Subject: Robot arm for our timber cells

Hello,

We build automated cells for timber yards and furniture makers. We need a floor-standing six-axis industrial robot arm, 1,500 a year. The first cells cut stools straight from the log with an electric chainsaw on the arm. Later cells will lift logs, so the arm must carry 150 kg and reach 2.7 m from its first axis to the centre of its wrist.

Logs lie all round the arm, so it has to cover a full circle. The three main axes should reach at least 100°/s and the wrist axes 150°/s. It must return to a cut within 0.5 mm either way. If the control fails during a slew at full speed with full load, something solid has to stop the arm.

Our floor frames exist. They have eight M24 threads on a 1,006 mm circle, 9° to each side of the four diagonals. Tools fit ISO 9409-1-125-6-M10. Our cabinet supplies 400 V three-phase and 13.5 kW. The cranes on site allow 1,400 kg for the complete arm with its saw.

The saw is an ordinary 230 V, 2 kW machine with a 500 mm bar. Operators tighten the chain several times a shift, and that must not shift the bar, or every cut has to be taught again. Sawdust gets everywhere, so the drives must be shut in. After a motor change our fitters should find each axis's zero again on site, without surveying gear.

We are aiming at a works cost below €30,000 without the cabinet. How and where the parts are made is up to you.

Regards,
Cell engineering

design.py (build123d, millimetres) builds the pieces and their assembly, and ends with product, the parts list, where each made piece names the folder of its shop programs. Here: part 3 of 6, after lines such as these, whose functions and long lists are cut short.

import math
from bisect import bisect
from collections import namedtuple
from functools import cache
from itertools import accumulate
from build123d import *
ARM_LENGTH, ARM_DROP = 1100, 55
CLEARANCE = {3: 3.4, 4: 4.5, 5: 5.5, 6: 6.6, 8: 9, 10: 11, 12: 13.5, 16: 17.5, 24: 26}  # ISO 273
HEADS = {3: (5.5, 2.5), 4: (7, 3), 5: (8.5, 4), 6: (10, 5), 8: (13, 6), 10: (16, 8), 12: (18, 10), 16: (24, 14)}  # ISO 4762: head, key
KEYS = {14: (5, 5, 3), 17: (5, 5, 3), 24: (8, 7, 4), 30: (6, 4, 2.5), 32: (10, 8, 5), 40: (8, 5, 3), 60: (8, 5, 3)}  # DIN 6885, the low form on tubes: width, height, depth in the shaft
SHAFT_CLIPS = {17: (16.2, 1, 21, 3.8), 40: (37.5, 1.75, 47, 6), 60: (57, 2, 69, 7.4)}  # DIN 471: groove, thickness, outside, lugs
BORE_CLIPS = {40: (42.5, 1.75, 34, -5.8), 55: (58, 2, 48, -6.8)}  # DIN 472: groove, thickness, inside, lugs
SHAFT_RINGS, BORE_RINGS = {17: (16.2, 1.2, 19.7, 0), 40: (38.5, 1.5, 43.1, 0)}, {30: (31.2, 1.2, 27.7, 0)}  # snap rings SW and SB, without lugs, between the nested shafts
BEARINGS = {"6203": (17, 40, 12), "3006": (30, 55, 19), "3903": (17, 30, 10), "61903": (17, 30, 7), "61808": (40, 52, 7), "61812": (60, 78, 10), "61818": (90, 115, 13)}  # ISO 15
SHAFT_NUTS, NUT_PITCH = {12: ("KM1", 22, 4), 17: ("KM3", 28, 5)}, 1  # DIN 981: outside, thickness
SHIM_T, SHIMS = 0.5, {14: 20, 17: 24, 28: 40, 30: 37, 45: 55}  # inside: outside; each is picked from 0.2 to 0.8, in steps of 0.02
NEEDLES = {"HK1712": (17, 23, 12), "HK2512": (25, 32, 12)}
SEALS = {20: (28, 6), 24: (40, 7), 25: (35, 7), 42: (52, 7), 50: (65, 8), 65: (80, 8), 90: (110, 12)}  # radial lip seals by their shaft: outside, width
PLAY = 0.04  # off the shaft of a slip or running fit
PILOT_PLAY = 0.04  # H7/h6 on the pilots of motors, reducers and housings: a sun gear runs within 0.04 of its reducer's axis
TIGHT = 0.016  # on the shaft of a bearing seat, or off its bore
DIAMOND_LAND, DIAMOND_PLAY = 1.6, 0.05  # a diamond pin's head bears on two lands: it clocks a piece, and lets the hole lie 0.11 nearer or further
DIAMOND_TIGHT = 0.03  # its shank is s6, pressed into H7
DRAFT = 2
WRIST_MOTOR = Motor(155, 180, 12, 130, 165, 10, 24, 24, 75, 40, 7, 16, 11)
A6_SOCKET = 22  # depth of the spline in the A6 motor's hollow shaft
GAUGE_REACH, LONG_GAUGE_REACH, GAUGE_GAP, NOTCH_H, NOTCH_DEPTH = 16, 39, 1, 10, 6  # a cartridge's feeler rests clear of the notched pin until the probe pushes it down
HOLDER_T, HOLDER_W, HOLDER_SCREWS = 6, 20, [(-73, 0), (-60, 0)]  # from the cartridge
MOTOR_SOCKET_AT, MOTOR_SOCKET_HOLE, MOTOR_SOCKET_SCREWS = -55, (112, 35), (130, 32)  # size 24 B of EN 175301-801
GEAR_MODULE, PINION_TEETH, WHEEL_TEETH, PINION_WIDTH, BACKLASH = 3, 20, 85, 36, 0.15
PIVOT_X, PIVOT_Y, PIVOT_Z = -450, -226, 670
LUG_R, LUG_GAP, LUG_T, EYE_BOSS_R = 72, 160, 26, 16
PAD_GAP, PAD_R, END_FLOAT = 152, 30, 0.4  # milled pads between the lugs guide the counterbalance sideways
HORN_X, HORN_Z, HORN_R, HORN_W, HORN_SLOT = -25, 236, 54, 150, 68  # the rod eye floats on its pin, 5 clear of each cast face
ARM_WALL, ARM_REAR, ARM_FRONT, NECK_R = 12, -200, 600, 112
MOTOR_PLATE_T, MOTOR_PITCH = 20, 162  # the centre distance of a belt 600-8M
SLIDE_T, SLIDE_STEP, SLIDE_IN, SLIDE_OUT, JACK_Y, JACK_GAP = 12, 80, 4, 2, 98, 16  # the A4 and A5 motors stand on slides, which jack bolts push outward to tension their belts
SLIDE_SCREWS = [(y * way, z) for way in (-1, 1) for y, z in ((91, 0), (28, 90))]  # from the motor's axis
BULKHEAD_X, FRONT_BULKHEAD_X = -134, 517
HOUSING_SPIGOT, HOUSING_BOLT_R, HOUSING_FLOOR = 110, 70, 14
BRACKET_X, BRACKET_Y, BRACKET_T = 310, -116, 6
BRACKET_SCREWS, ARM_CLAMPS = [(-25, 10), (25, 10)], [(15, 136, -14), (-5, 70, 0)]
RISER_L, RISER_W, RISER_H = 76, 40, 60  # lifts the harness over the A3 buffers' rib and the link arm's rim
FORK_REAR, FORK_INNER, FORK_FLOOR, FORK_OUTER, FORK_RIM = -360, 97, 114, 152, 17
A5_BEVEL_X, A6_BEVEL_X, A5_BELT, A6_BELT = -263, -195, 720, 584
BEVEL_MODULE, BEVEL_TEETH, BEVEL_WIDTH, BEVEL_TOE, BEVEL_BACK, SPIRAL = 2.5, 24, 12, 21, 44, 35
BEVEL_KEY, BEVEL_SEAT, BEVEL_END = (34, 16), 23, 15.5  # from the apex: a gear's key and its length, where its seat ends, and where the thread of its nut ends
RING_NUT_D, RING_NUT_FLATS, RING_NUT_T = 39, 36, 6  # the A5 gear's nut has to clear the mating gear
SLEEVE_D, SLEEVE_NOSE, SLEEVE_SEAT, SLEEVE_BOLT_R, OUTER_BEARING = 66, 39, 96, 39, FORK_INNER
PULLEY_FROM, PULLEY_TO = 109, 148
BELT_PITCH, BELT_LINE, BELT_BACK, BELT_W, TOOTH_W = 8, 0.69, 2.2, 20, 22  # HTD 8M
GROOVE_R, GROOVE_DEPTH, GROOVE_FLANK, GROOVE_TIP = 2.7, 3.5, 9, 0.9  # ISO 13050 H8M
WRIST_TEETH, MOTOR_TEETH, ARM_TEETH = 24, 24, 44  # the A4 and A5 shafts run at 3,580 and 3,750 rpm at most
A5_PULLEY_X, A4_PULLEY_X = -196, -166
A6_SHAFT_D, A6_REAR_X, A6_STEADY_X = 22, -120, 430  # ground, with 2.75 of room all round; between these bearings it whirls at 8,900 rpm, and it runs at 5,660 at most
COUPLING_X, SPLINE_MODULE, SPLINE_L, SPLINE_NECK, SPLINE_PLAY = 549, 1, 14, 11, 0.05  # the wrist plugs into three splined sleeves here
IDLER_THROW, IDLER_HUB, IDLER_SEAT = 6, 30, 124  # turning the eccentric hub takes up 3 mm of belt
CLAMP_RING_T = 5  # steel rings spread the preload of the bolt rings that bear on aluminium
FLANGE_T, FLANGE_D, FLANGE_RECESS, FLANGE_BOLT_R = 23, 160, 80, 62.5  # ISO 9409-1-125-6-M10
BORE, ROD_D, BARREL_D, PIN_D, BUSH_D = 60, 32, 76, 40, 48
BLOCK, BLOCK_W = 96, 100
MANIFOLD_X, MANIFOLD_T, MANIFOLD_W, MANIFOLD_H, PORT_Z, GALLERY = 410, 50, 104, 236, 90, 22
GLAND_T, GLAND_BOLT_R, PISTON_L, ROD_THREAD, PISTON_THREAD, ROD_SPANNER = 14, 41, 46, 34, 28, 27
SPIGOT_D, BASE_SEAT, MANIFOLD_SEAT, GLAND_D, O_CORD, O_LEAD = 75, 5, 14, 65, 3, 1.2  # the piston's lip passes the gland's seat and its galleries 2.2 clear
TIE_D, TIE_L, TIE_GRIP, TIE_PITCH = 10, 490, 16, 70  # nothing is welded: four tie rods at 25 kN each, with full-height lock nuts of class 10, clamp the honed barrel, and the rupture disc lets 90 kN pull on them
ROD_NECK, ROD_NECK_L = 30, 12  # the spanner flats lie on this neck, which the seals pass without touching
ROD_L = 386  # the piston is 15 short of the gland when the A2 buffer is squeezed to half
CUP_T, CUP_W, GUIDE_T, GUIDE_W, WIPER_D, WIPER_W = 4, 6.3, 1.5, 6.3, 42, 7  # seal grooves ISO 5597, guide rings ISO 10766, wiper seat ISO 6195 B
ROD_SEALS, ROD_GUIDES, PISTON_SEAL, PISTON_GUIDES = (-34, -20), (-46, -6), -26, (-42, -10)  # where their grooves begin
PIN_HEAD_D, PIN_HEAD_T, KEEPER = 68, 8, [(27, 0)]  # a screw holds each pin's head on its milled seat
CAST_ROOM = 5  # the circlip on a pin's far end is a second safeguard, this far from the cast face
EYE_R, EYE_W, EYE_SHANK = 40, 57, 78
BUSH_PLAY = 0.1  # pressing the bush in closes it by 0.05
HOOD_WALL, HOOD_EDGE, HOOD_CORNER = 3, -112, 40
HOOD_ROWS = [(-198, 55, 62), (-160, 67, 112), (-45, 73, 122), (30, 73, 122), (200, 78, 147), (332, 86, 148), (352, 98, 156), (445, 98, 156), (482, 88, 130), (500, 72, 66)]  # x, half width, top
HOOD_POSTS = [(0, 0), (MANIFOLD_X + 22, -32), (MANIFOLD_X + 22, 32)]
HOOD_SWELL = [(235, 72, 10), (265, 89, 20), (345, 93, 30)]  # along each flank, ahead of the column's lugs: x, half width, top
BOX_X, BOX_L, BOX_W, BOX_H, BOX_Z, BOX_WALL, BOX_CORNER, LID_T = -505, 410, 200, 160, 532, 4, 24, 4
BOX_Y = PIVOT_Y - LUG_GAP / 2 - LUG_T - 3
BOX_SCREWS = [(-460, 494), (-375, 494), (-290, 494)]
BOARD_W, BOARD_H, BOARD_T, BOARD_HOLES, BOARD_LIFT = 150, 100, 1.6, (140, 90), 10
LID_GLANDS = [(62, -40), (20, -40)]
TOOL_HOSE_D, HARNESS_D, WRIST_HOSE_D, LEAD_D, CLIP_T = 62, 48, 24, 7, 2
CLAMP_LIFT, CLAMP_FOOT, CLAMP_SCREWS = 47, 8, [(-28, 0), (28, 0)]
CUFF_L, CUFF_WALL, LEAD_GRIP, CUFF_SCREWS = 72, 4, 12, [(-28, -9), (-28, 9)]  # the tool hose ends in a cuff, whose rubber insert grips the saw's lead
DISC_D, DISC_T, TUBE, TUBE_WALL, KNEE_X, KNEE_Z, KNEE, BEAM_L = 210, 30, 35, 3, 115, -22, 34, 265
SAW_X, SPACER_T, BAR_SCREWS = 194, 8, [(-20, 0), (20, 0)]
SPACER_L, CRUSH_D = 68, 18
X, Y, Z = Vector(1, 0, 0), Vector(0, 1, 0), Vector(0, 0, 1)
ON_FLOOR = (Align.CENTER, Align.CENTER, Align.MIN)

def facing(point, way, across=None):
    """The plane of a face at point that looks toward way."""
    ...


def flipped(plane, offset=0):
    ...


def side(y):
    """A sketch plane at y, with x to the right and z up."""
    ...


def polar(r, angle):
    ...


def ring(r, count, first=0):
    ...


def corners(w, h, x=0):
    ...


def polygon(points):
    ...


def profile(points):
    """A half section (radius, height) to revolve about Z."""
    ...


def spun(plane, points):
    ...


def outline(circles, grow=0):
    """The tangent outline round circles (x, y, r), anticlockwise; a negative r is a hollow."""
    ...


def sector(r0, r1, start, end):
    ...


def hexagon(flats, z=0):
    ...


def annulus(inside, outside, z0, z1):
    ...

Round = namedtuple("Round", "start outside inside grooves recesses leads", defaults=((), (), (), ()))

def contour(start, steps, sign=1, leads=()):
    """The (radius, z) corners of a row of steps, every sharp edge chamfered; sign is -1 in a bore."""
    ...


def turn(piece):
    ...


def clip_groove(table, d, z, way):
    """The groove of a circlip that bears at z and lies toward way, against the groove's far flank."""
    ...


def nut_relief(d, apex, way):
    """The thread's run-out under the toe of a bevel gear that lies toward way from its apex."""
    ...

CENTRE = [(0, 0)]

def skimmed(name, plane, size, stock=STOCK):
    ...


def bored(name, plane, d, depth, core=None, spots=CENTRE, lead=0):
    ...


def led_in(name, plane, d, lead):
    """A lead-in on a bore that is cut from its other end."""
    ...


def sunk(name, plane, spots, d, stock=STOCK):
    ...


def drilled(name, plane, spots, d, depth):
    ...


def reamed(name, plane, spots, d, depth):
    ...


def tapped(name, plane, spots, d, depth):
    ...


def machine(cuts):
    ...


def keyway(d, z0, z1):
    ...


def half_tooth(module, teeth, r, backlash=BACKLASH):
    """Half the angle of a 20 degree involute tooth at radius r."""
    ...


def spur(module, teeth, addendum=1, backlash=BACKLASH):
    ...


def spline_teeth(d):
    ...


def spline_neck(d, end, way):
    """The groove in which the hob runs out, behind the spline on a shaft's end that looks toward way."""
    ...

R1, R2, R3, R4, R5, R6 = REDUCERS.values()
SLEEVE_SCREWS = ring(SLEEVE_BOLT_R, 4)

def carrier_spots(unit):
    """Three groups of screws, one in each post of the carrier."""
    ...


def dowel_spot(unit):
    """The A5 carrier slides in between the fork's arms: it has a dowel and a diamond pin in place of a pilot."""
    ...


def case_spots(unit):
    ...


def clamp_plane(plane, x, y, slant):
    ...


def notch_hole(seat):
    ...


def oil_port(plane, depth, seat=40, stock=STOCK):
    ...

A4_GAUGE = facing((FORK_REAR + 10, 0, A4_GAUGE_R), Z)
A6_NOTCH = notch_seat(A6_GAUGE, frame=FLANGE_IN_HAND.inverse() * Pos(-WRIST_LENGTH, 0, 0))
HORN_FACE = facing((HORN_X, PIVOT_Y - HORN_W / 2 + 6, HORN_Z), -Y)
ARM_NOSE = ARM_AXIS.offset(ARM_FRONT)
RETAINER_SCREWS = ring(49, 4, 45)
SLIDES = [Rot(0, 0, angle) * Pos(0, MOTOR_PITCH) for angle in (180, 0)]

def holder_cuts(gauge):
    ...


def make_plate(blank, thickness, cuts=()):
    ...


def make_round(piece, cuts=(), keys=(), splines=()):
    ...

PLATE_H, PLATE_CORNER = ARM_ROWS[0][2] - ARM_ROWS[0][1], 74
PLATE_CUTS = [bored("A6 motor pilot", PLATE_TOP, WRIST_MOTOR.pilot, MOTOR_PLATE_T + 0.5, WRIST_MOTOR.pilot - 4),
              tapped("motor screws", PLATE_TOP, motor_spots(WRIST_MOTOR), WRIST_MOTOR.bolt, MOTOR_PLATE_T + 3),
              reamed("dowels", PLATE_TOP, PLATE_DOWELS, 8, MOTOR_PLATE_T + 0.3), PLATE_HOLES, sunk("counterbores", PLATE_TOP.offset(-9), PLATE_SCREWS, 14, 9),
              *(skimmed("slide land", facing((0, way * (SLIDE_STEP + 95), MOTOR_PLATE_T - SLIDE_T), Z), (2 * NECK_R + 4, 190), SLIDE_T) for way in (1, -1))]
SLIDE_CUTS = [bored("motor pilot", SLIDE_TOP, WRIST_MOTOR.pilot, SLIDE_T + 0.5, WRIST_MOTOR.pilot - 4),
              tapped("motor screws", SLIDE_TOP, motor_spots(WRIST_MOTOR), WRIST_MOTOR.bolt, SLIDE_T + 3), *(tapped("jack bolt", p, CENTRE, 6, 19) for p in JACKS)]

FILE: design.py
def motor_plate_blank():
    with BuildSketch() as blank:
        RectangleRounded(2 * NECK_R, PLATE_H, PLATE_CORNER)
        Circle(PLATE_CUTS[0].core / 2, mode=Mode.SUBTRACT)
        with Locations(*SLIDES):
            RectangleRounded(136, 142, 10, mode=Mode.SUBTRACT)
    return blank.face()


def motor_slide_blank():
    edge = SLIDE_STEP - MOTOR_PITCH
    with BuildSketch() as blank:
        with Locations((0, -MOTOR_PITCH)):
            RectangleRounded(2 * NECK_R, PLATE_H, PLATE_CORNER)
        split(bisect_by=Plane.ZX.offset(edge + SLIDE_IN))
        with Locations((NECK_R, edge), (-NECK_R, edge)):
            RectangleRounded(4 * (NECK_R - JACK_Y), 2 * JACK_GAP, 3, mode=Mode.SUBTRACT)
        Circle(SLIDE_CUTS[0].core / 2, mode=Mode.SUBTRACT)
        with Locations(*[(x, y + (SLIDE_IN - SLIDE_OUT) / 2) for x, y in SLIDE_SCREWS]):
            SlotCenterToCenter(SLIDE_IN + SLIDE_OUT, CLEARANCE[8], 90, mode=Mode.SUBTRACT)
    return blank.face()


def make_motor_slide():
    return make_plate(motor_slide_blank(), SLIDE_T, SLIDE_CUTS)


def make_motor_plate():
    return make_plate(motor_plate_blank(), MOTOR_PLATE_T, PLATE_CUTS)


HOUSING_L = ARM_LENGTH + FORK_REAR - R4.back - ARM_FRONT
HOUSING = Round(-10, [(HOUSING_SPIGOT - PILOT_PLAY, 0), (2 * NECK_R, HOUSING_L)], [(SEALS[65][0], 5), (69, HOUSING_FLOOR), (R4.body, HOUSING_L)])
HOUSING_PLUGS = [facing(way * (NECK_R - 2) + Z * (HOUSING_FLOOR + 30), way) for way in (X, -Y)]
HOUSING_GAUGE = Plane(ARM_NOSE.location.inverse() * Pos(ARM_LENGTH, 0, -ARM_DROP) * A4_GAUGE.location)
HOUSING_CUTS = [tapped("A4 case screws", Plane.XY.offset(HOUSING_L), case_spots(R4), R4.case_bolt, 18),
                drilled("forearm screws", Plane.XY.offset(HOUSING_FLOOR), ring(HOUSING_BOLT_R, 12), CLEARANCE[12], HOUSING_FLOOR + 0.5),
                *(cut for p in HOUSING_PLUGS for cut in oil_port(p, 30, 25, 2)), *holder_cuts(HOUSING_GAUGE)]


def make_wrist_housing():
    return make_round(HOUSING, HOUSING_CUTS)


# The forearm's three nested shafts run in one another on sealed ball bearings; z is the distance from A3.
A5_APEX, A6_APEX, MOTOR_X = ARM_LENGTH + A5_BEVEL_X, ARM_LENGTH + A6_BEVEL_X, ARM_REAR - MOTOR_PLATE_T
THIN_W, A4_BEARING_W = BEARINGS["61808"][2], BEARINGS["61812"][2]
SHAFT_END, INPUT_START, A4_START, A5_START = COUPLING_X - 1, COUPLING_X + 1, A4_PULLEY_X - 6, A5_PULLEY_X - 7
A4_SPLINE, A5_SPLINE, A6_SPLINE = ((d, SHAFT_END, 1) for d in (60, 40, 17))
A4_CLIPS = [(60, A4_PULLEY_X, -1)]
A4_WAIST = (57, -16, 16)  # the A3 motor's sun passes here
A5_CLIPS, A5_RING = [(40, A5_PULLEY_X + TOOTH_W, 1), (40, A5_PULLEY_X - 2, -1)], (40, FRONT_BULKHEAD_X, 1)
A6_CLIPS = [(17, A6_STEADY_X + THIN_W, 1), (17, A6_REAR_X, -1)]
A4_KEY, A5_KEY = (60, A4_PULLEY_X + 15, 18), (40, A5_PULLEY_X + 10, 18)
A6_MOTOR_SPLINE = (17, MOTOR_X - A6_SOCKET + 6, -1)  # it floats 0.1 in the rotor, 110 behind the shaft's bearing
A4_SHAFT = Round(A4_START, [(60 - PLAY, BULKHEAD_X), (60 + TIGHT, BULKHEAD_X + A4_BEARING_W), (64, FRONT_BULKHEAD_X - A4_BEARING_W), (60 + TIGHT, FRONT_BULKHEAD_X), (60 - PLAY, SHAFT_END)],
                 [(52, A4_START + THIN_W), (49, FRONT_BULKHEAD_X - THIN_W - 0.3), (52, SHAFT_END)], [*(clip_groove(SHAFT_CLIPS, *c) for c in A4_CLIPS), spline_neck(*A4_SPLINE), A4_WAIST])
A5_SHAFT = Round(A5_START, [(40 - PLAY, A4_START), (40 + TIGHT, A4_START + THIN_W), (43, FRONT_BULKHEAD_X - THIN_W), (40 + TIGHT, FRONT_BULKHEAD_X), (40 - PLAY, SHAFT_END)],
                 [(30, A6_REAR_X + THIN_W), (27.5, A6_STEADY_X - 0.3), (30, SHAFT_END)], [*(clip_groove(SHAFT_CLIPS, *c) for c in A5_CLIPS), clip_groove(SHAFT_RINGS, *A5_RING), spline_neck(*A5_SPLINE)])
A6_SHAFT = Round(A6_MOTOR_SPLINE[1], [(17 - PLAY, A6_REAR_X), (17 + TIGHT / 2, A6_REAR_X + THIN_W), (20.5, A6_REAR_X + THIN_W + 3), (A6_SHAFT_D, A6_STEADY_X - 3), (20.5, A6_STEADY_X),
                                      (17 + TIGHT / 2, A6_STEADY_X + THIN_W), (17 - PLAY, SHAFT_END)], (),
                 [*(clip_groove(SHAFT_CLIPS, *c) for c in A6_CLIPS), spline_neck(*A6_SPLINE), spline_neck(*A6_MOTOR_SPLINE)], (), [(A6_SHAFT_D, z, 0.3) for z in (A6_REAR_X + THIN_W + 3, A6_STEADY_X - 3)])

# The wrist's own input shafts. A lip seal and a bearing lie between each and the next; the A6 shaft's nose runs in a drawn cup, in the gears' oil.
# A double-row bearing holds each endwise; a picked shim and two picked snap rings leave the A5 gear 0.03 of end play, and the A6 gear 0.08.
INPUT_BEARING_X = INPUT_START + SPLINE_L + SPLINE_NECK + 5
INPUT_SEAL_X, A5_SEAT_X, A5_NOSE_X = INPUT_BEARING_X + BEARINGS["3903"][2], A5_APEX - BEVEL_BACK - BEARINGS["3006"][2], A6_APEX - BEVEL_BACK - 4
CUP_X, TRACK_END = A5_NOSE_X - NEEDLES["HK1712"][2], INPUT_SEAL_X + 14
A5_INPUT_SPLINE, A6_INPUT_SPLINE = ((d, INPUT_START, -1) for d in (40, 17))
A5_INPUT_KEY, A6_INPUT_KEY = ((d, apex - BEVEL_KEY[0], BEVEL_KEY[1]) for d, apex in ((30, A5_APEX), (14, A6_APEX)))
A5_INPUT_NUT, A6_INPUT_NUT = (30, A5_APEX - BEVEL_TOE + RING_NUT_T + 1, A5_APEX - BEVEL_TOE), (12, A6_APEX - BEVEL_END, A6_APEX - BEVEL_TOE)  # threads: diameter, from, to
A5_INPUT_SHAFT = Round(INPUT_START, [(40 - PLAY, INPUT_BEARING_X), (40 + TIGHT, INPUT_SEAL_X), (42, TRACK_END), (43, A5_SEAT_X - 5), (37, A5_SEAT_X), (30 + TIGHT, A5_APEX - BEVEL_BACK),
                                     (30 - PLAY / 2, A5_INPUT_NUT[1]), (28, A5_NOSE_X)],
                       [(30, INPUT_SEAL_X), (SEALS[20][0], INPUT_SEAL_X + 10), (22, CUP_X), (23 - 3 * TIGHT, A5_NOSE_X)],
                       [nut_relief(30, A5_APEX, -1), spline_neck(*A5_INPUT_SPLINE)], [clip_groove(BORE_RINGS, 30, INPUT_BEARING_X, -1)], [(42, INPUT_SEAL_X, 1 - TIGHT / 2)])
A6_INPUT_SHAFT = Round(INPUT_START, [(17 - PLAY, INPUT_BEARING_X), (17 + TIGHT / 2, INPUT_SEAL_X), (20, CUP_X - 3), (17 - TIGHT / 4, A6_APEX - BEVEL_BACK), (14 - PLAY / 2, A6_APEX - BEVEL_SEAT), A6_INPUT_NUT[:2]], (),
                       [clip_groove(SHAFT_RINGS, 17, INPUT_BEARING_X, -1), nut_relief(12, A6_APEX, -1), spline_neck(*A6_INPUT_SPLINE)], (), [(20, INPUT_SEAL_X, 0.3), (20, CUP_X - 3, 1.5)])
RING_NUT = Round(0, [(RING_NUT_D, RING_NUT_T)])
RING_NUT_CUTS = [tapped("shaft", Plane.XY.offset(RING_NUT_T), CENTRE, A5_INPUT_NUT[0], RING_NUT_T + 3),
                 *(skimmed("spanner flat", facing(X * way * RING_NUT_FLATS / 2, X * way), (RING_NUT_D, 4 * RING_NUT_T), (RING_NUT_D - RING_NUT_FLATS) / 2) for way in (1, -1))]


def make_a4_shaft():
    return make_round(A4_SHAFT, keys=[A4_KEY], splines=[A4_SPLINE])


def make_a5_shaft():
    return make_round(A5_SHAFT, keys=[A5_KEY], splines=[A5_SPLINE])


def make_a6_shaft():
    return make_round(A6_SHAFT, splines=[A6_SPLINE, A6_MOTOR_SPLINE])


def make_a5_input_shaft():
    return make_round(A5_INPUT_SHAFT, keys=[A5_INPUT_KEY], splines=[A5_INPUT_SPLINE])


def make_a6_input_shaft():
    return make_round(A6_INPUT_SHAFT, keys=[A6_INPUT_KEY], splines=[A6_INPUT_SPLINE])


def make_ring_nut():
    return make_round(RING_NUT, RING_NUT_CUTS)


def coupling(d):
    """A sleeve that floats between the shoulders behind two splines."""
    half = INPUT_START - COUPLING_X + SPLINE_L + SPLINE_NECK
    return Round(-half, [(d + 8, half - 0.5)], [(d - 2 * SPLINE_MODULE + 0.2, half - 0.5)])


def coupling_hole(d):
    return spur(SPLINE_MODULE, spline_teeth(d), 1.2, BACKLASH - SPLINE_PLAY)


def make_coupling(d):
    with BuildPart() as part:
        turn(coupling(d))
        extrude(coupling_hole(d), -coupling(d).start, both=True, mode=Mode.SUBTRACT)
    return part.part


def make_a4_coupling():
    return make_coupling(A4_SPLINE[0])


def make_a5_coupling():
    return make_coupling(A5_SPLINE[0])


def make_a6_coupling():
    return make_coupling(A6_SPLINE[0])


# Bearing sleeves and cross shafts: z is the distance from the bevel pair's apex.
NECK_L = A5_BEVEL_X - FORK_REAR
CLIP_Z, CROSS_SHOULDER = BEVEL_BACK - SHIM_T, BEVEL_BACK + BEARINGS["6203"][2]
CROSS_SEAL, CROSS_TRACK, CROSS_NUT = CROSS_SHOULDER + 12, CROSS_SHOULDER + 16, (17, BEVEL_END, BEVEL_TOE)
INPUT_SLEEVE = Round(SLEEVE_NOSE, [(SLEEVE_D + 0.06, NECK_L - 6), (74, NECK_L)], [(55, A5_APEX - A5_SEAT_X), (48, NECK_L)], (), [clip_groove(BORE_CLIPS, 55, CLIP_Z, -1)])
CROSS_SLEEVE = Round(SLEEVE_NOSE, [(SLEEVE_D - PLAY, SLEEVE_SEAT), (90 + TIGHT, FORK_FLOOR)], [(40 - TIGHT, PULLEY_FROM), (34, FORK_FLOOR)], (), [clip_groove(BORE_CLIPS, 40, CLIP_Z, -1)])
SLEEVE_CUTS = [drilled("flange screws", Plane.XY.offset(FORK_FLOOR), SLEEVE_SCREWS, CLEARANCE[5], FORK_FLOOR - SLEEVE_SEAT + 1)]
CROSS_SHAFT = Round(BEVEL_END, [(17 - PLAY / 2, BEVEL_BACK), (17 + TIGHT / 2, CROSS_SHOULDER), (24, CROSS_TRACK), (25, OUTER_BEARING), (17 + TIGHT / 2, PULLEY_FROM), (17 - PLAY, PULLEY_TO - 1)], (),
                    [nut_relief(17, 0, 1)], (), [(24, CROSS_SHOULDER, 1.3)])
CROSS_KEYS = [(17, *BEVEL_KEY), (17, PULLEY_FROM + 11, 18)]
CROSS_CUTS = [tapped("pulley screw", Plane.XY.offset(PULLEY_TO - 1), CENTRE, 6, 14)]


def make_input_sleeve():
    return make_round(INPUT_SLEEVE)


def make_cross_sleeve():
    return make_round(CROSS_SLEEVE, SLEEVE_CUTS)


def make_cross_shaft():
    return make_round(CROSS_SHAFT, CROSS_CUTS, CROSS_KEYS)


def pulley_d(teeth):
    return round(teeth * BELT_PITCH / math.pi - 2 * BELT_LINE, 2)


# Toothed pulleys: the teeth begin at z = 0, then come flange and hub.
def pulley(teeth, bore, hub=()):
    steps = [(pulley_d(teeth), TOOTH_W), (round(pulley_d(teeth)) + 6, TOOTH_W + 2), *hub]
    return Round(0, steps, [(bore, steps[-1][1])])


MOTOR_PULLEY_L = A4_PULLEY_X + TOOTH_W - A5_PULLEY_X
WRIST_PULLEY = pulley(WRIST_TEETH, 17, [(32, PULLEY_TO - PULLEY_FROM - 2), (24, PULLEY_TO - PULLEY_FROM)])
MOTOR_PULLEY = pulley(MOTOR_TEETH, WRIST_MOTOR.shaft, [(44, MOTOR_PULLEY_L)])
A4_PULLEY, A5_PULLEY = pulley(ARM_TEETH, 60, [(70, BULKHEAD_X - A4_PULLEY_X - 2), (65.5, BULKHEAD_X - A4_PULLEY_X)]), pulley(ARM_TEETH, 40)


def groove_line(teeth):
    """One groove on the +X side: tip radius, flank, root, flank and tip radius."""
    rim = pulley_d(teeth) / 2
    root, flank, across = Vector(rim - GROOVE_DEPTH + GROOVE_R, 0), Vector(polar(1, GROOVE_FLANK)), Vector(polar(1, GROOVE_FLANK + 90))
    foot = root + across * (GROOVE_R + GROOVE_TIP)
    tip = foot + flank * (math.sqrt((rim - GROOVE_TIP) ** 2 - foot.dot(across) ** 2) - foot.dot(flank))
    left = [tip + tip.normalized() * GROOVE_TIP, tip + (tip.normalized() - across).normalized() * GROOVE_TIP, tip - across * GROOVE_TIP, root + across * GROOVE_R]
    right = [Vector(p.X, -p.Y) for p in left[::-1]]
    return [Edge.make_three_point_arc(*left[:3]), Edge.make_line(*left[2:]), Edge.make_three_point_arc(left[3], root - X * GROOVE_R, right[0]), Edge.make_line(*right[:2]), Edge.make_three_point_arc(*right[1:])]


def belt_grooves(teeth):
    line = groove_line(teeth)
    start, end = line[0] @ 0, line[-1] @ 1
    groove = Face(Wire([*line, *Wire.make_polygon([end, end * 1.05, start * 1.05, start], close=False).edges()]))
    extrude([Rot(0, 0, 360 * k / teeth) * groove for k in range(teeth)], TOOTH_W, Z, mode=Mode.SUBTRACT)


def make_pulley(blank, teeth):
    with BuildPart() as wheel:
        turn(blank)
        belt_grooves(teeth)
        keyway(blank.inside[0][0], 0, blank.inside[0][1])
    return wheel.part


def make_wrist_pulley():
    return make_pulley(WRIST_PULLEY, WRIST_TEETH)


def make_motor_pulley():
    return make_pulley(MOTOR_PULLEY, MOTOR_TEETH)


def make_a4_pulley():
    return make_pulley(A4_PULLEY, ARM_TEETH)


def make_a5_pulley():
    return make_pulley(A5_PULLEY, ARM_TEETH)


WASHER_T, RETAINER_T = 3, 3


def disc_blank(outside, inside, spots=(), hole=0):
    with BuildSketch() as blank:
        Circle(outside / 2)
        Circle(inside / 2, mode=Mode.SUBTRACT)
        for spot in spots:
            with Locations(spot):
                Circle(hole / 2, mode=Mode.SUBTRACT)
    return blank.face()


def washer_blank():
    return disc_blank(WRIST_PULLEY.outside[1][0], CLEARANCE[6])


def retainer_blank():
    return disc_blank(112, 73, RETAINER_SCREWS, CLEARANCE[5])


def a5_clamp_ring_blank():
    """It also shuts in the A5 input shaft's bearing."""
    return disc_blank(R5.carrier - 1, 35, carrier_spots(R5), CLEARANCE[R5.bolt])


def wrist_clamp_ring_blank():
    return disc_blank(R4.body - 2, 112, ring(HOUSING_BOLT_R, 12), CLEARANCE[12])


def make_a5_clamp_ring():
    return make_plate(a5_clamp_ring_blank(), CLAMP_RING_T)


def make_wrist_clamp_ring():
    return make_plate(wrist_clamp_ring_blank(), CLAMP_RING_T)


HOLDER_CUTS = [tapped("zeroing cartridge", Plane.XY.offset(HOLDER_T), CENTRE, 8, HOLDER_T + 3)]


def gauge_holder_blank():
    with BuildSketch() as blank:
        with Locations((9, 0)):
            RectangleRounded(16 - HOLDER_SCREWS[0][0], HOLDER_W, 4, align=(Align.MAX, Align.CENTER))
        with Locations(*HOLDER_SCREWS):
            Circle(CLEARANCE[5] / 2, mode=Mode.SUBTRACT)
    return blank.face()


def make_gauge_holder():
    return make_plate(gauge_holder_blank(), HOLDER_T, HOLDER_CUTS)


def make_pulley_washer():
    return make_plate(washer_blank(), WASHER_T)


def make_bearing_retainer():
    return make_plate(retainer_blank(), RETAINER_T)


# ================================================================ tool flange and saw adapter
FLANGE_BOLTS, FLANGE_PIN = ring(FLANGE_BOLT_R, 6, 30), [(-FLANGE_BOLT_R, 0)]
FLANGE = Round(-FLANGE_T - 4, [(R6.body - 2, -19), (FLANGE_D, 0)], [(R6.carrier, -FLANGE_T), (40, -8), (FLANGE_RECESS, 0)])
FLANGE_CUTS = [drilled("carrier screws", Plane.XY, carrier_spots(R6), CLEARANCE[R6.bolt], FLANGE_T + 0.5), sunk("counterbores", Plane.XY.offset(-8.5), carrier_spots(R6), 14, 8.5),
               tapped("tool screws", Plane.XY, FLANGE_BOLTS, 10, 16), reamed("tool pin", Plane.XY, FLANGE_PIN, 10, 11),
               reamed("carrier dowel", Plane.XY, dowel_spot(R6), 8, FLANGE_T + 0.5), notch_hole(A6_NOTCH)]
DISC = Round(-7, [(FLANGE_RECESS - PLAY, 0), (DISC_D, DISC_T)])
DISC_CLIP = facing((DISC_D / 2, 0, DISC_T / 2), X, Z)
DISC_CUTS = [drilled("flange screws", Plane.XY.offset(DISC_T), FLANGE_BOLTS, CLEARANCE[10], DISC_T + 0.5), sunk("counterbores", Plane.XY.offset(DISC_T - 13), FLANGE_BOLTS, 18, 13),
             reamed("tool pin", Plane.XY.offset(DISC_T), FLANGE_PIN, 10, DISC_T + 0.1), tapped("lead clip", DISC_CLIP, CENTRE, 5, 12)]
BEAM_CUTS = [reamed("crush sleeves", facing((SAW_X, TUBE / 2, 0), Y), BAR_SCREWS, CRUSH_D, TUBE + 2)]
CRUSH_SLEEVE = Round(-TUBE, [(CRUSH_D + 0.09, 0)], [(CLEARANCE[10], 0)])  # the bar's screws clamp through these


def make_tool_flange():
    return make_round(FLANGE, FLANGE_CUTS)


def make_crush_sleeve():
    return make_round(CRUSH_SLEEVE)


def make_adapter_disc():
    return make_round(DISC, DISC_CUTS)


def make_tube(x0, x1, mitre, cuts=()):
    """Square tube along X, mitred at x = 0."""
    with BuildPart() as tube:
        with BuildSketch(Plane.YZ.offset(x0)):
            RectangleRounded(TUBE, TUBE, TUBE_WALL + 1)
            RectangleRounded(TUBE - 2 * TUBE_WALL, TUBE - 2 * TUBE_WALL, 1, mode=Mode.SUBTRACT)
        extrude(amount=x1 - x0)
        split(bisect_by=Plane.YZ.rotated((0, mitre, 0)), keep=Keep.TOP if mitre > 0 else Keep.BOTTOM)
        machine(cuts)
    return tube.part


def make_adapter_stub():
    return make_tube(DISC_T - KNEE_X, TUBE, -KNEE / 2)


def make_adapter_beam():
    return make_tube(-TUBE, BEAM_L, KNEE / 2, BEAM_CUTS)


def spacer_blank():
    with BuildSketch() as blank:
        RectangleRounded(SPACER_L, TUBE - 4, 4)
        with Locations(*BAR_SCREWS):
            Circle(CLEARANCE[10] / 2, mode=Mode.SUBTRACT)
    return blank.face()


def make_bar_spacer():  # keeps the chain off the beam
    return make_plate(spacer_blank(), SPACER_T)


# ================================================================ counterbalance: under its hood
GLAND_X = MANIFOLD_X + MANIFOLD_T
BARREL_END = MANIFOLD_X + MANIFOLD_SEAT
BARREL = Round(BLOCK / 2 - BASE_SEAT, [(SPIGOT_D - PLAY, BLOCK / 2 + 1), (BARREL_D, MANIFOLD_X - 1), (SPIGOT_D - PLAY, BARREL_END)], [(BORE, BARREL_END)],
               [(SPIGOT_D - 5, BARREL_END - 9, BARREL_END - 5)], (), [(BORE, BARREL_END, 1.5)])
TIE_RODS = corners(TIE_PITCH, TIE_PITCH)
GLAND = Round(-MANIFOLD_T, [(50, -18), (GLAND_D - PLAY, 0), (100, GLAND_T)], [(ROD_D + 0.3, GLAND_T - WIPER_W), (WIPER_D, GLAND_T)], [(GLAND_D - 5, -11, -7)],
              [*((ROD_D + 2 * CUP_T, z, z + CUP_W) for z in ROD_SEALS), *((ROD_D + 2 * GUIDE_T, z, z + GUIDE_W) for z in ROD_GUIDES)])
GLAND_CUTS = [drilled("gland screws", Plane.XY.offset(GLAND_T), ring(GLAND_BOLT_R, 6), CLEARANCE[8], GLAND_T + 1)]
PISTON = Round(-PISTON_L, [(BORE - 0.4, 0)], (), [(BORE - 2 * CUP_T, PISTON_SEAL, PISTON_SEAL + CUP_W), *((BORE - 2 * (GUIDE_T + PLAY), z, z + GUIDE_W) for z in PISTON_GUIDES)])

# The piston's thread is blind, so no oil passes it. Piston and eye are drawn to 300 Nm against the rod's flats, with a locking compound.
PISTON_CUTS = [tapped("rod", Plane.XY, CENTRE, 24, PISTON_THREAD + 4.5), drilled("pin spanner", flipped(Plane.XY, -PISTON_L), ring(19, 4), 8, 10)]
ROD = Round(-ROD_L - PISTON_THREAD, [(24, -ROD_L), (ROD_D - 2 * PLAY, -ROD_NECK_L), (ROD_NECK, 0), (24, ROD_THREAD)], (), [(19.6, -ROD_L - 6, -ROD_L), (19.6, 0, 6)], (),
            [(ROD_D - 2 * PLAY, -ROD_NECK_L, (ROD_D - ROD_NECK) / 2 - PLAY)])
ROD_THREADS = [(24, ROD_THREAD, 6), (24, ROD.start, -ROD_L - 6)]
ROD_FLATS = [skimmed("spanner flat", facing(X * way * ROD_SPANNER / 2, X * way), (ROD_D, 2 * ROD_NECK_L - 1), (ROD_NECK - ROD_SPANNER) / 2) for way in (1, -1)]
VENT = facing((BLOCK / 2 - 16, 0, -BLOCK / 2), -Z)
BLOCK_NIPPLE, EYE_NIPPLE = facing((0, 0, -BLOCK / 2), -Z), facing((0, EYE_R, 0), Y)
BLOCK_CUTS = [reamed("bushes", side(-BLOCK_W / 2), CENTRE, BUSH_D, BLOCK_W + 0.5), bored("barrel seat", facing((BLOCK / 2, 0, 0), X), SPIGOT_D, BASE_SEAT, 0),
              drilled("tie rods", facing((BLOCK / 2, 0, 0), X), TIE_RODS, CLEARANCE[TIE_D], BLOCK + 0.5),
              drilled("vent", facing((BARREL.start, 0, 0), X), CENTRE, 6, 12), tapped("breather", VENT, CENTRE, 14, 13), drilled("vent", VENT, CENTRE, 6, BLOCK / 2),
              tapped("hood post", Plane.XY.offset(BLOCK / 2), HOOD_POSTS[:1], 6, 12),
              tapped("grease nipple", BLOCK_NIPPLE, CENTRE, 6, 8), drilled("grease way", BLOCK_NIPPLE, CENTRE, 4, (BLOCK - BUSH_D) / 2 + 1)]
PORTS = facing((MANIFOLD_X, 0, 0), -X)
GALLERY_ENDS = [facing((MANIFOLD_X + GALLERY, 0, way * MANIFOLD_H / 2), Z * way) for way in (1, -1)]
GAUGE_PORT = facing((MANIFOLD_X + GALLERY, MANIFOLD_W / 2, -PORT_Z - 8), Y)
MANIFOLD_CUTS = [bored("barrel seat", PORTS, SPIGOT_D, MANIFOLD_SEAT, 0, lead=O_LEAD), bored("gland seat", PORTS.offset(-MANIFOLD_SEAT), GLAND_D, MANIFOLD_T - MANIFOLD_SEAT + 0.5, 0),
                 led_in("gland seat", facing((GLAND_X, 0, 0), X), GLAND_D, O_LEAD), tapped("gland screws", facing((GLAND_X, 0, 0), X), ring(GLAND_BOLT_R, 6), 8, 18),
                 tapped("tie rods", PORTS, TIE_RODS, TIE_D, TIE_GRIP + 3), tapped("accumulators", PORTS, [(0, PORT_Z), (0, -PORT_Z)], 18, 17),
                 *(cut for p in GALLERY_ENDS for cut in (tapped("port", p, CENTRE, 14, 13), drilled("oil gallery", p, CENTRE, 8, (MANIFOLD_H - BORE) / 2 + 2))),
                 tapped("hood posts", Plane.XY.offset(MANIFOLD_H / 2), HOOD_POSTS[1:], 6, 12),
                 tapped("gauge", GAUGE_PORT, CENTRE, 14, 13), drilled("gauge way", GAUGE_PORT, CENTRE, 6, MANIFOLD_W / 2)]
EYE = [(-EYE_SHANK + 4, -18, 4), (0, 0, EYE_R), (-EYE_SHANK + 4, 18, 4)]
EYE_CUTS = [reamed("bush", Plane.XY.offset(EYE_W / 2), CENTRE, BUSH_D, EYE_W + 0.5), tapped("rod", facing((-EYE_SHANK, 0, 0), -X), CENTRE, 24, ROD_THREAD + 5),
            tapped("grease nipple", EYE_NIPPLE, CENTRE, 6, 8), drilled("grease way", EYE_NIPPLE, CENTRE, 4, EYE_R - BUSH_D / 2 + 1)]
EYE_BUSH_CUTS = [drilled("grease way", facing((0, BUSH_D / 2 + 0.1, 0), Y), CENTRE, 5, 6)]
BUSH_FLANGE = (PAD_GAP - END_FLOAT - BLOCK_W) / 2
PIVOT_BUSH = Round(-30, [(BUSH_D + 0.06, 0), (2 * PAD_R, BUSH_FLANGE)], [(PIN_D + BUSH_PLAY, BUSH_FLANGE)])
EYE_BUSH = Round(-EYE_W / 2 - 0.5, [(BUSH_D + 0.06, EYE_W / 2 + 0.5)], [(PIN_D + BUSH_PLAY, EYE_W / 2 + 0.5)])
PIVOT_GRIP, EYE_GRIP = PIVOT_Y + LUG_GAP / 2 + LUG_T + CAST_ROOM - BOX_Y, PIVOT_Y + HORN_W / 2 + CAST_ROOM - HORN_FACE.origin.Y
PIVOT_PIN, EYE_PIN = (Round(-PIN_HEAD_T, [(PIN_HEAD_D, 0), (PIN_D - PLAY / 2, grip + 6)], (), [clip_groove(SHAFT_CLIPS, PIN_D, grip, 1)]) for grip in (PIVOT_GRIP, EYE_GRIP))  # g6: they slide in
PIN_CUTS = [tapped("puller thread", flipped(Plane.XY, -PIN_HEAD_T), CENTRE, 10, 14), drilled("keeper screw", flipped(Plane.XY, -PIN_HEAD_T), KEEPER, CLEARANCE[6], PIN_HEAD_T + 1)]


def make_cylinder_base():
    with BuildPart() as block:
        Box(BLOCK, BLOCK_W, BLOCK)
        machine(BLOCK_CUTS)
    return block.part


def make_manifold():
    with BuildPart() as block:
        with Locations((MANIFOLD_X + MANIFOLD_T / 2, 0)):
            Box(MANIFOLD_T, MANIFOLD_W, MANIFOLD_H)
        machine(MANIFOLD_CUTS)
    return block.part


def make_cylinder_barrel():
    return make_round(BARREL)


def make_gland():
    return make_round(GLAND, GLAND_CUTS)


def make_piston():
    return make_round(PISTON, PISTON_CUTS)


def make_piston_rod():
    return make_round(ROD, ROD_FLATS)


def make_rod_eye():
    return make_plate(Pos(0, 0, -EYE_W / 2) * outline(EYE), EYE_W, EYE_CUTS)


def make_pivot_bush():
    return make_round(PIVOT_BUSH)


def make_eye_bush():
    return make_round(EYE_BUSH, EYE_BUSH_CUTS)


def make_pivot_pin():
    return make_round(PIVOT_PIN, PIN_CUTS)


def make_eye_pin():
    return make_round(EYE_PIN, PIN_CUTS)


def hood_body(wall=0):
    """The hood's outside, or with wall the room under it."""
    slope, sections = math.tan(math.radians(DRAFT)), []
    for k, (x, half, top) in enumerate(HOOD_ROWS):
        end = (k == 0) - (k == len(HOOD_ROWS) - 1)
        steep = abs(top - HOOD_ROWS[k + end][2]) / abs(x - HOOD_ROWS[k + end][0]) if end else 0
        shift = wall * (end or {1: 0.4, len(HOOD_ROWS) - 3: -0.3, len(HOOD_ROWS) - 2: -0.6}.get(k, 0))
        high = top - wall * (math.hypot(1, steep) - steep)
        point = lambda way, z: (x + shift + end * slope * (z - HOOD_EDGE), way * (half - wall - slope * (z - HOOD_EDGE)), z)
        face = polygon([point(-1, HOOD_EDGE - wall), point(1, HOOD_EDGE - wall), point(1, high), point(-1, high)])
        sections.append(face.fillet_2d(HOOD_CORNER - wall, face.vertices().group_by(Axis.Z)[-1]).outer_wire())
    swell = []
    for x, half, top in HOOD_SWELL:
        lean = slope * (top - HOOD_EDGE)
        flank = [(half - wall + slope * wall, HOOD_EDGE - wall), (half - wall - lean, top - 0.4 * wall), (half - wall - lean - 16, top + 16 - 0.4 * wall)]
        swell.append(Wire.make_polygon([(x, way * y, z) for way in (1, -1) for y, z in flank[::way]]))
    return Solid.make_loft(sections, ruled=True).fuse(Solid.make_loft(swell, ruled=True))


def hood_openings():
    """Notches for the pivot, the rod eye and the gauge, and the screw holes."""
    pivot = Solid.extrude(side(-100) * outline([(0, HOOD_EDGE - 30, 42), (0, 0, 34)]), Y * 200)
    rod = Solid.extrude(Plane.YZ.offset(HOOD_ROWS[-1][0] - 12) * outline([(-32, HOOD_EDGE - 20, 8), (32, HOOD_EDGE - 20, 8), (26, 24, 8), (-26, 24, 8)]), X * 20)
    x, _, z = GAUGE_PORT.origin
    gauge = Solid.extrude(side(80) * outline([(x, HOOD_EDGE - 30, 32), (x, z, 29)]), Y * 30)
    return [pivot, rod, gauge], [Solid.make_cylinder(CLEARANCE[6] / 2, 80, Plane((x, y, 100))) for x, y in HOOD_POSTS]


def make_hood():
    with BuildPart() as hood:
        add(hood_body())
        add(hood_body(HOOD_WALL), mode=Mode.SUBTRACT)
        for openings in hood_openings():
            add(openings, mode=Mode.SUBTRACT)
    return hood.part


# ================================================================ converter box and hose bracket
LID_SCREWS = corners(BOX_W - 28, BOX_H - 28)
BOX_HOLES = [(x - BOX_X, z - BOX_Z) for x, z in BOX_SCREWS]
BOX_FLANK = facing((-BOX_W / 2, 0, 0), -X, Z)
BOX_CUTS = [tapped("rear lid", flipped(Plane.XY), LID_SCREWS, 5, 15), tapped("front lid", Plane.XY.offset(BOX_L), LID_SCREWS, 5, 15),
            tapped("access holes", BOX_FLANK, BOX_HOLES, 20, BOX_WALL + 3), drilled("box screws", flipped(BOX_FLANK, -BOX_W), [(x, -y) for x, y in BOX_HOLES], CLEARANCE[8], BOX_WALL + 2)]
FRONT_LID_CUTS = [tapped("cable gland", Plane.XY.offset(LID_T), [spot], d, LID_T + 3) for spot, d in zip(LID_GLANDS, (32, 20))]
REAR_LID_CUTS = [reamed("standoffs", Plane.XY.offset(LID_T), corners(*BOARD_HOLES), 4.2, LID_T + 2)]


def box_section():
    with BuildSketch() as section:
        RectangleRounded(BOX_W, BOX_H, BOX_CORNER)
        room = Rectangle(BOX_W - 2 * BOX_WALL, BOX_H - 2 * BOX_WALL, mode=Mode.PRIVATE).face()
        add(room.chamfer_2d(28, 28, room.vertices()), mode=Mode.SUBTRACT)
    return section.face()


def lid_blank():
    with BuildSketch() as blank:
        RectangleRounded(BOX_W, BOX_H, BOX_CORNER)
        with Locations(*LID_SCREWS):
            Circle(CLEARANCE[5] / 2, mode=Mode.SUBTRACT)
    return blank.face()


def make_converter_box():
    return make_plate(box_section(), BOX_L, BOX_CUTS)


def make_front_lid():
    return make_plate(lid_blank(), LID_T, FRONT_LID_CUTS)


def make_rear_lid():
    return make_plate(lid_blank(), LID_T, REAR_LID_CUTS)


def make_converter_board():
    with BuildPart() as board:
        Box(BOARD_W, BOARD_H, BOARD_T, align=ON_FLOOR)
        with Locations(*corners(*BOARD_HOLES)):
            Hole(1.6)
    return board.part


BRACKET_PADS = [clamp_plane(Plane.XY.offset(BRACKET_T), *clamp) for clamp in ARM_CLAMPS]
BRACKET_CUTS = [tapped("clamp screws", p, spots, 6, BRACKET_T + 2) for p, spots in zip(BRACKET_PADS, (CUFF_SCREWS, CLAMP_SCREWS))]


def bracket_blank():
    with BuildSketch() as blank:
        add(outline([(-32, 6, 10), (32, 6, 10), (50, 146, 10), (-38, 152, 10)]))
        with Locations(*BRACKET_SCREWS):
            Circle(CLEARANCE[8] / 2, mode=Mode.SUBTRACT)
    return blank.face()


def make_hose_bracket():
    return make_plate(bracket_blank(), BRACKET_T, BRACKET_CUTS)


RISER_CUTS = [drilled("clamp screws", Plane.XY.offset(RISER_H), CLAMP_SCREWS, CLEARANCE[6], RISER_H + 1)]


def make_clamp_riser():
    with BuildPart() as riser:
        Box(RISER_L, RISER_W, RISER_H, align=ON_FLOOR)
        machine(RISER_CUTS)
    return riser.part


# ================================================================ standard parts
def lathed(points, socket=None):
    """A round part from its half section; socket is (across flats, z of its floor)."""
    with BuildPart() as part:
        revolve(profile(points), Axis.Z)
        if socket:
            extrude(hexagon(*socket), 30, Z, mode=Mode.SUBTRACT)
    return part.part


def sleeve(inside, outside, z0, z1):
    return lathed([(inside / 2, z0), (outside / 2, z0), (outside / 2, z1), (inside / 2, z1)])


@cache
def cap_screw(d, length):
    head, key = HEADS[d]
    r = d / 2
    return lathed([(0, -length), (r - 0.4, -length), (r, 0.4 - length), (r, 0), (head / 2, 0), (head / 2, 0.9 * d), (0.44 * head, d), (0, d)], (key, 0.45 * d))


def button_screw(d, length):
    r, height = {5: (4.75, 2.75), 6: (5.25, 3.3)}[d]
    return lathed([(0, -length), (d / 2, -length), (d / 2, 0), (r, 0), (r, 0.15 * height), (0.9 * r, 0.4 * height), (0.48 * r, height), (0, height)], (d - 2, 0.4 * height))


def lip_seal(shaft_d, outside, width):
    """Its lip is drawn 0.2 into the shaft that it presses on."""
    lip, r = shaft_d / 2 - 0.2, outside / 2
    return lathed([(lip + 1.2, 0), (r, 0), (r, width), (r - 1.5, width), (r - 1.5, 2), (lip + 2.7, 2), (lip + 2, width - 1), (lip + 0.8, width - 1), (lip, width - 2.5)])


def needle_bearing(name):
    bore, outside, width = NEEDLES[name]
    return sleeve(bore + PLAY, outside, 0, width)


def shaft_seal(d):
    """Its rubber jacket is 0.2 over the bore, ISO 6194."""
    outside, width = SEALS[d]
    return lip_seal(d, outside + 0.2, width)


def cup_seal(inside):
    """A U-ring that opens toward +Z, where the oil is; both lips are drawn 0.3 into what they press on."""
    r0, r1, top = inside / 2, inside / 2 + CUP_T, CUP_W - 0.6
    return lathed([(r0 + 0.1, 0), (r1 - 0.1, 0), (r1 + 0.3, top - 0.7), (r1 - 0.9, top), (r1 - 1.6, 2.8), (r0 + 1.6, 2.8), (r0 + 0.9, top), (r0 - 0.3, top - 0.7)])


def guide_ring(inside):
    with BuildPart() as band:
        revolve(annulus(inside, inside + 2 * GUIDE_T, 0.1, GUIDE_W - 0.1), Axis.Z, 355)
    return band.part


def cartridge(reach):
    return lathed([(0, -reach), (2, 2 - reach), (2, -8), (4, -8), (4, 0), *contour(0, [(16, 8), (18, 20)]), (0, 20)])


def notched_pin():
    with BuildPart() as pin:
        turn(Round(-NOTCH_DEPTH, [(8 + 2 * TIGHT, NOTCH_H)]))
        extrude(Plane.YZ * polygon([(0, NOTCH_H - 1.5), (2, NOTCH_H + 0.5), (-2, NOTCH_H + 0.5)]), 5, both=True, mode=Mode.SUBTRACT)
    return pin.part


def diamond_pin(d):
    """Its shank lies below z = 0; its head is relieved toward X, at 30 degrees."""
    with BuildPart() as pin:
        turn(Round(-10, [(d + DIAMOND_TIGHT, 0), (d - DIAMOND_PLAY, 10)]))
        x = DIAMOND_LAND / 2
        y = math.sqrt(((d - DIAMOND_PLAY) / 2) ** 2 - x * x)
        relief = polygon([(x, d), (x, y), (x + y * math.tan(math.radians(30)), 0), (x, -y), (x, -d), (d, -d), (d, d)])
        extrude([Rot(0, 0, angle) * relief for angle in (0, 180)], 10, Z, mode=Mode.SUBTRACT)
    return pin.part


def drain_fitting(plugged):
    """M14 with a hose tail: above the hexagon, or, under a plug, below the thread."""
    z0, z1 = (-42, -10) if plugged else (8, 30)
    with BuildPart() as fitting:
        add(hex_part(19, 8, 14, 10))
        revolve(annulus(0, 10, z0, z1), Axis.Z)
        revolve(annulus(0, 7, -42, 0 if plugged else z1), Axis.Z, mode=Mode.SUBTRACT)
        if plugged:
            extrude(hexagon(14, 8), 6, Z)
    return fitting.part


def idler_hub():
    with BuildPart() as hub:
        turn(Round(0, [(IDLER_HUB + 4, 1.9), (IDLER_HUB - PLAY, TOOTH_W + 2.1), (IDLER_HUB + 4, TOOTH_W + 4)]))
        with Locations((-IDLER_THROW, 0)):
            Hole(4.1)
    return hub.part


def idler_roller():
    with BuildPart() as roller:
        turn(Round(0, [(pulley_d(WRIST_TEETH), TOOTH_W)], [(IDLER_HUB, TOOTH_W)]))
        belt_grooves(WRIST_TEETH)
    return roller.part


def sealing_cap(bore):
    """Its ribbed rubber rim is drawn 0.5 into the bore."""
    r = bore / 2 + 0.5
    return lathed([(0, 0), (r, 0), (r, 6), (r - 0.6, 7), (r - 2, 7), (r - 2, 2), (0, 2)])


def hex_part(flats, height, d, length, bore=0, bore_depth=0):
    """A hexagon on z = 0 over a threaded shank: bolt, nut, post, gland."""
    with BuildPart() as part:
        extrude(hexagon(flats), height, Z)
        if length:
            revolve(annulus(0, d, -length, 0), Axis.Z)
        if bore:
            revolve(annulus(0, bore, height - bore_depth, height), Axis.Z, mode=Mode.SUBTRACT)
    return part.part


def stud_part(d, length, steps, socket=None):
    """A round body of steps (diameter, up to z) on a threaded stud."""
    return lathed([(0, -length), (d / 2, -length), (d / 2, 0), *contour(0, steps), (0, steps[-1][1])], socket)


def bearing_ring(name, outer, track=True):
    """With track, the balls are drawn as a rib on the inner ring, which runs in the outer ring's groove."""
    bore, outside, width = BEARINGS[name]
    race, rib, back = bore / 2 + 0.16 * (outside - bore) + 0.05 * outer, width / 4, (outside if outer else bore) / 2
    balls = [(race, width / 2 - rib), (race + rib, width / 2), (race, width / 2 + rib)] if track else []
    return lathed([(back, 0), (race, 0), *balls, (race, width), (back, width)])


def circlip(table, d):
    groove, thickness, rim, lug = table[d]
    with BuildPart() as clip:
        with BuildSketch():
            add(sector(*sorted((groove / 2, rim / 2)), 10, 350))
            for start in (10, 330) if lug else ():
                add(sector(*sorted((groove / 2, groove / 2 + lug)), start, start + 20))
        extrude(amount=thickness)
    return clip.part


def shaft_nut(d):
    _, outside, thickness = SHAFT_NUTS[d]
    with BuildPart() as nut:
        turn(Round(0, [(outside, thickness)]))
        Hole(d / 2)
        with PolarLocations(outside / 2, 4):
            Box(4, thickness - 1, thickness, align=ON_FLOOR, mode=Mode.SUBTRACT)
    return nut.part


def parallel_key(d, length):
    width, height, _ = KEYS[d]
    with BuildPart() as key:
        with BuildSketch():
            SlotOverall(length, width)
        extrude(amount=height)
    return key.part


def o_ring(bore, cord):
    with BuildPart() as seal:
        Torus((bore + cord) / 2, cord / 2)
    return seal.part


def timing_belt(*wheels):  # teeth left off
    """Round wheels (x, y, teeth), anticlockwise."""
    circles = [(x, y, pulley_d(teeth) / 2) for x, y, teeth in wheels]
    with BuildPart() as belt:
        extrude(outline(circles, BELT_BACK) - outline(circles), BELT_W, Z)
    return belt.part


def idled_belt(x, y):
    return timing_belt((0, 0, WRIST_TEETH), (2 * x, 0, WRIST_TEETH), (x, y, WRIST_TEETH))


def mitre_gear(bore, hub, land, hand=1):
    """A spiral bevel gear with its apex at the origin; hand is -1 for a left one; land bears on the shim that sets its depth in the mesh."""
    pitch_r, virtual = BEVEL_MODULE * BEVEL_TEETH / 2, BEVEL_TEETH * math.sqrt(2)
    cone, rise = pitch_r * math.sqrt(2), BEVEL_MODULE / math.sqrt(2)
    toe = 1 - BEVEL_WIDTH / cone
    back_cone = Plane((0, 0, 2 * pitch_r), (1, 0, -1), (1, 0, 1))
    flank = [(r, 180 / virtual - half_tooth(BEVEL_MODULE, virtual, r)) for r in (cone - 1.25 * BEVEL_MODULE, cone, cone + 1.3 * BEVEL_MODULE)]
    left, right = ([Vector(polar(r, way * a)) for r, a in flank] for way in (1, -1))
    twist = -hand * math.degrees(math.tan(math.radians(SPIRAL))) * math.sqrt(2)
    at = lambda points, f: [(back_cone.from_local_coords(p).normalized() * cone * f).rotate(Axis.Z, twist * math.log(f)) for p in points]
    gap = Solid.make_loft([Wire([Edge.make_three_point_arc(*at(left, f)), Edge.make_line(*at((left[2], right[2]), f)), Edge.make_three_point_arc(*at(right[::-1], f)),
                                 Edge.make_line(*at((right[0], left[0]), f))]) for f in (0.62, 0.73, 0.84, 0.95, 1.06)])
    with BuildPart() as gear:
        revolve(profile([(bore / 2, BEVEL_TOE), (2 * pitch_r * toe - BEVEL_TOE, BEVEL_TOE), ((pitch_r + rise) * toe, (pitch_r - rise) * toe), (pitch_r + rise, pitch_r - rise), (pitch_r - 3.5, pitch_r + 3.5),
                         (hub / 2, pitch_r + 3.5), (hub / 2, BEVEL_BACK - 3), (land / 2, BEVEL_BACK - 3), (land / 2, BEVEL_BACK - SHIM_T), (bore / 2, BEVEL_BACK - SHIM_T)]), Axis.Z)
        add([Rot(0, 0, 360 * (k + 0.5) / BEVEL_TEETH) * gap for k in range(BEVEL_TEETH)], mode=Mode.SUBTRACT)
        keyway(bore, 0, BEVEL_BACK)
    return gear.part


def hose_clamp(hose, spots=CLAMP_SCREWS):
    """A hinged polyamide clamp; the hose runs along X."""
    with BuildPart() as clamp:
        with BuildSketch():
            RectangleRounded(76, 36, 8)
            with Locations(*spots):
                Circle(CLEARANCE[6] / 2, mode=Mode.SUBTRACT)
        extrude(amount=CLAMP_FOOT)
        with BuildSketch(Plane.YZ):
            add(outline([(-12, 6, 4), (12, 6, 4), (0, CLAMP_LIFT, hose / 2 + 8)]))
            with Locations((0, CLAMP_LIFT)):
                Circle(hose / 2 + 1, mode=Mode.SUBTRACT)
        extrude(amount=18, both=True)
    return clamp.part


def hose_end_clamp():
    r, floor = TOOL_HOSE_D / 2 + 1, CUFF_L - LEAD_GRIP
    with BuildPart() as clamp:
        add(hose_clamp(TOOL_HOSE_D, CUFF_SCREWS))
        add(spun(facing((0, 0, CLAMP_LIFT), X), [(r, 0), (r + CUFF_WALL, 0), (r + CUFF_WALL, floor), (r - CUFF_WALL, CUFF_L), (LEAD_D / 2, CUFF_L), (LEAD_D / 2, floor), (r, floor)]))
    return clamp.part


def clip_centre(d):
    return d / 2 + CLIP_T + 8, d / 2 + CLIP_T + 2.5


def p_clip(d):
    """A rubber-lined clip with its screw at the origin; the lead runs along X."""
    y, _ = clip_centre(d)
    with BuildPart() as clip:
        with BuildSketch(Plane.YZ):
            add(polygon([(-7, 0), (7, 0), (y, 3), (y, 3 + CLIP_T), (7, CLIP_T), (-7, CLIP_T)]))
            with Locations(clip_centre(d)):
                Circle(d / 2 + CLIP_T)
                Circle(d / 2, mode=Mode.SUBTRACT)
        extrude(amount=6, both=True)
        Hole(CLEARANCE[5] / 2)
    return clip.part


def eye_bolt():
    with BuildPart() as bolt:
        add(stud_part(16, 24, [(35, 12)]))
        with Locations(Plane.XZ.shift_origin((0, 0, 36))):
            Torus(24, 6.5)
    return bolt.part


def accumulator():
    with BuildPart() as shell:
        with Locations((0, 0, 22)):
            Cylinder(50, 190, align=ON_FLOOR)
        fillet(shell.edges().filter_by(GeomType.CIRCLE), 42)
        extrude(hexagon(30), 26, Z)
        revolve(annulus(0, 18, -14, 0), Axis.Z)
        room = Solid.make_cylinder(42, 174, Plane((0, 0, 30)))
        add(room.fillet(34, room.edges().filter_by(GeomType.CIRCLE)), mode=Mode.SUBTRACT)
        revolve(annulus(0, 8, -14, 40), Axis.Z, mode=Mode.SUBTRACT)
    return shell.part


def motor_socket():
    with BuildPart() as socket:
        with BuildSketch():
            RectangleRounded(140, 43, 4)
            with Locations(*corners(*MOTOR_SOCKET_SCREWS)):
                Circle(CLEARANCE[4] / 2, mode=Mode.SUBTRACT)
        extrude(amount=4)
        Box(120, 43, 28, align=ON_FLOOR)
        with Locations((0, 0, 10)):
            Box(*MOTOR_SOCKET_HOLE, 20, align=ON_FLOOR, mode=Mode.SUBTRACT)
            with GridLocations(17, 7, 6, 4):
                Cylinder(2, 12, align=ON_FLOOR)
    return socket.part
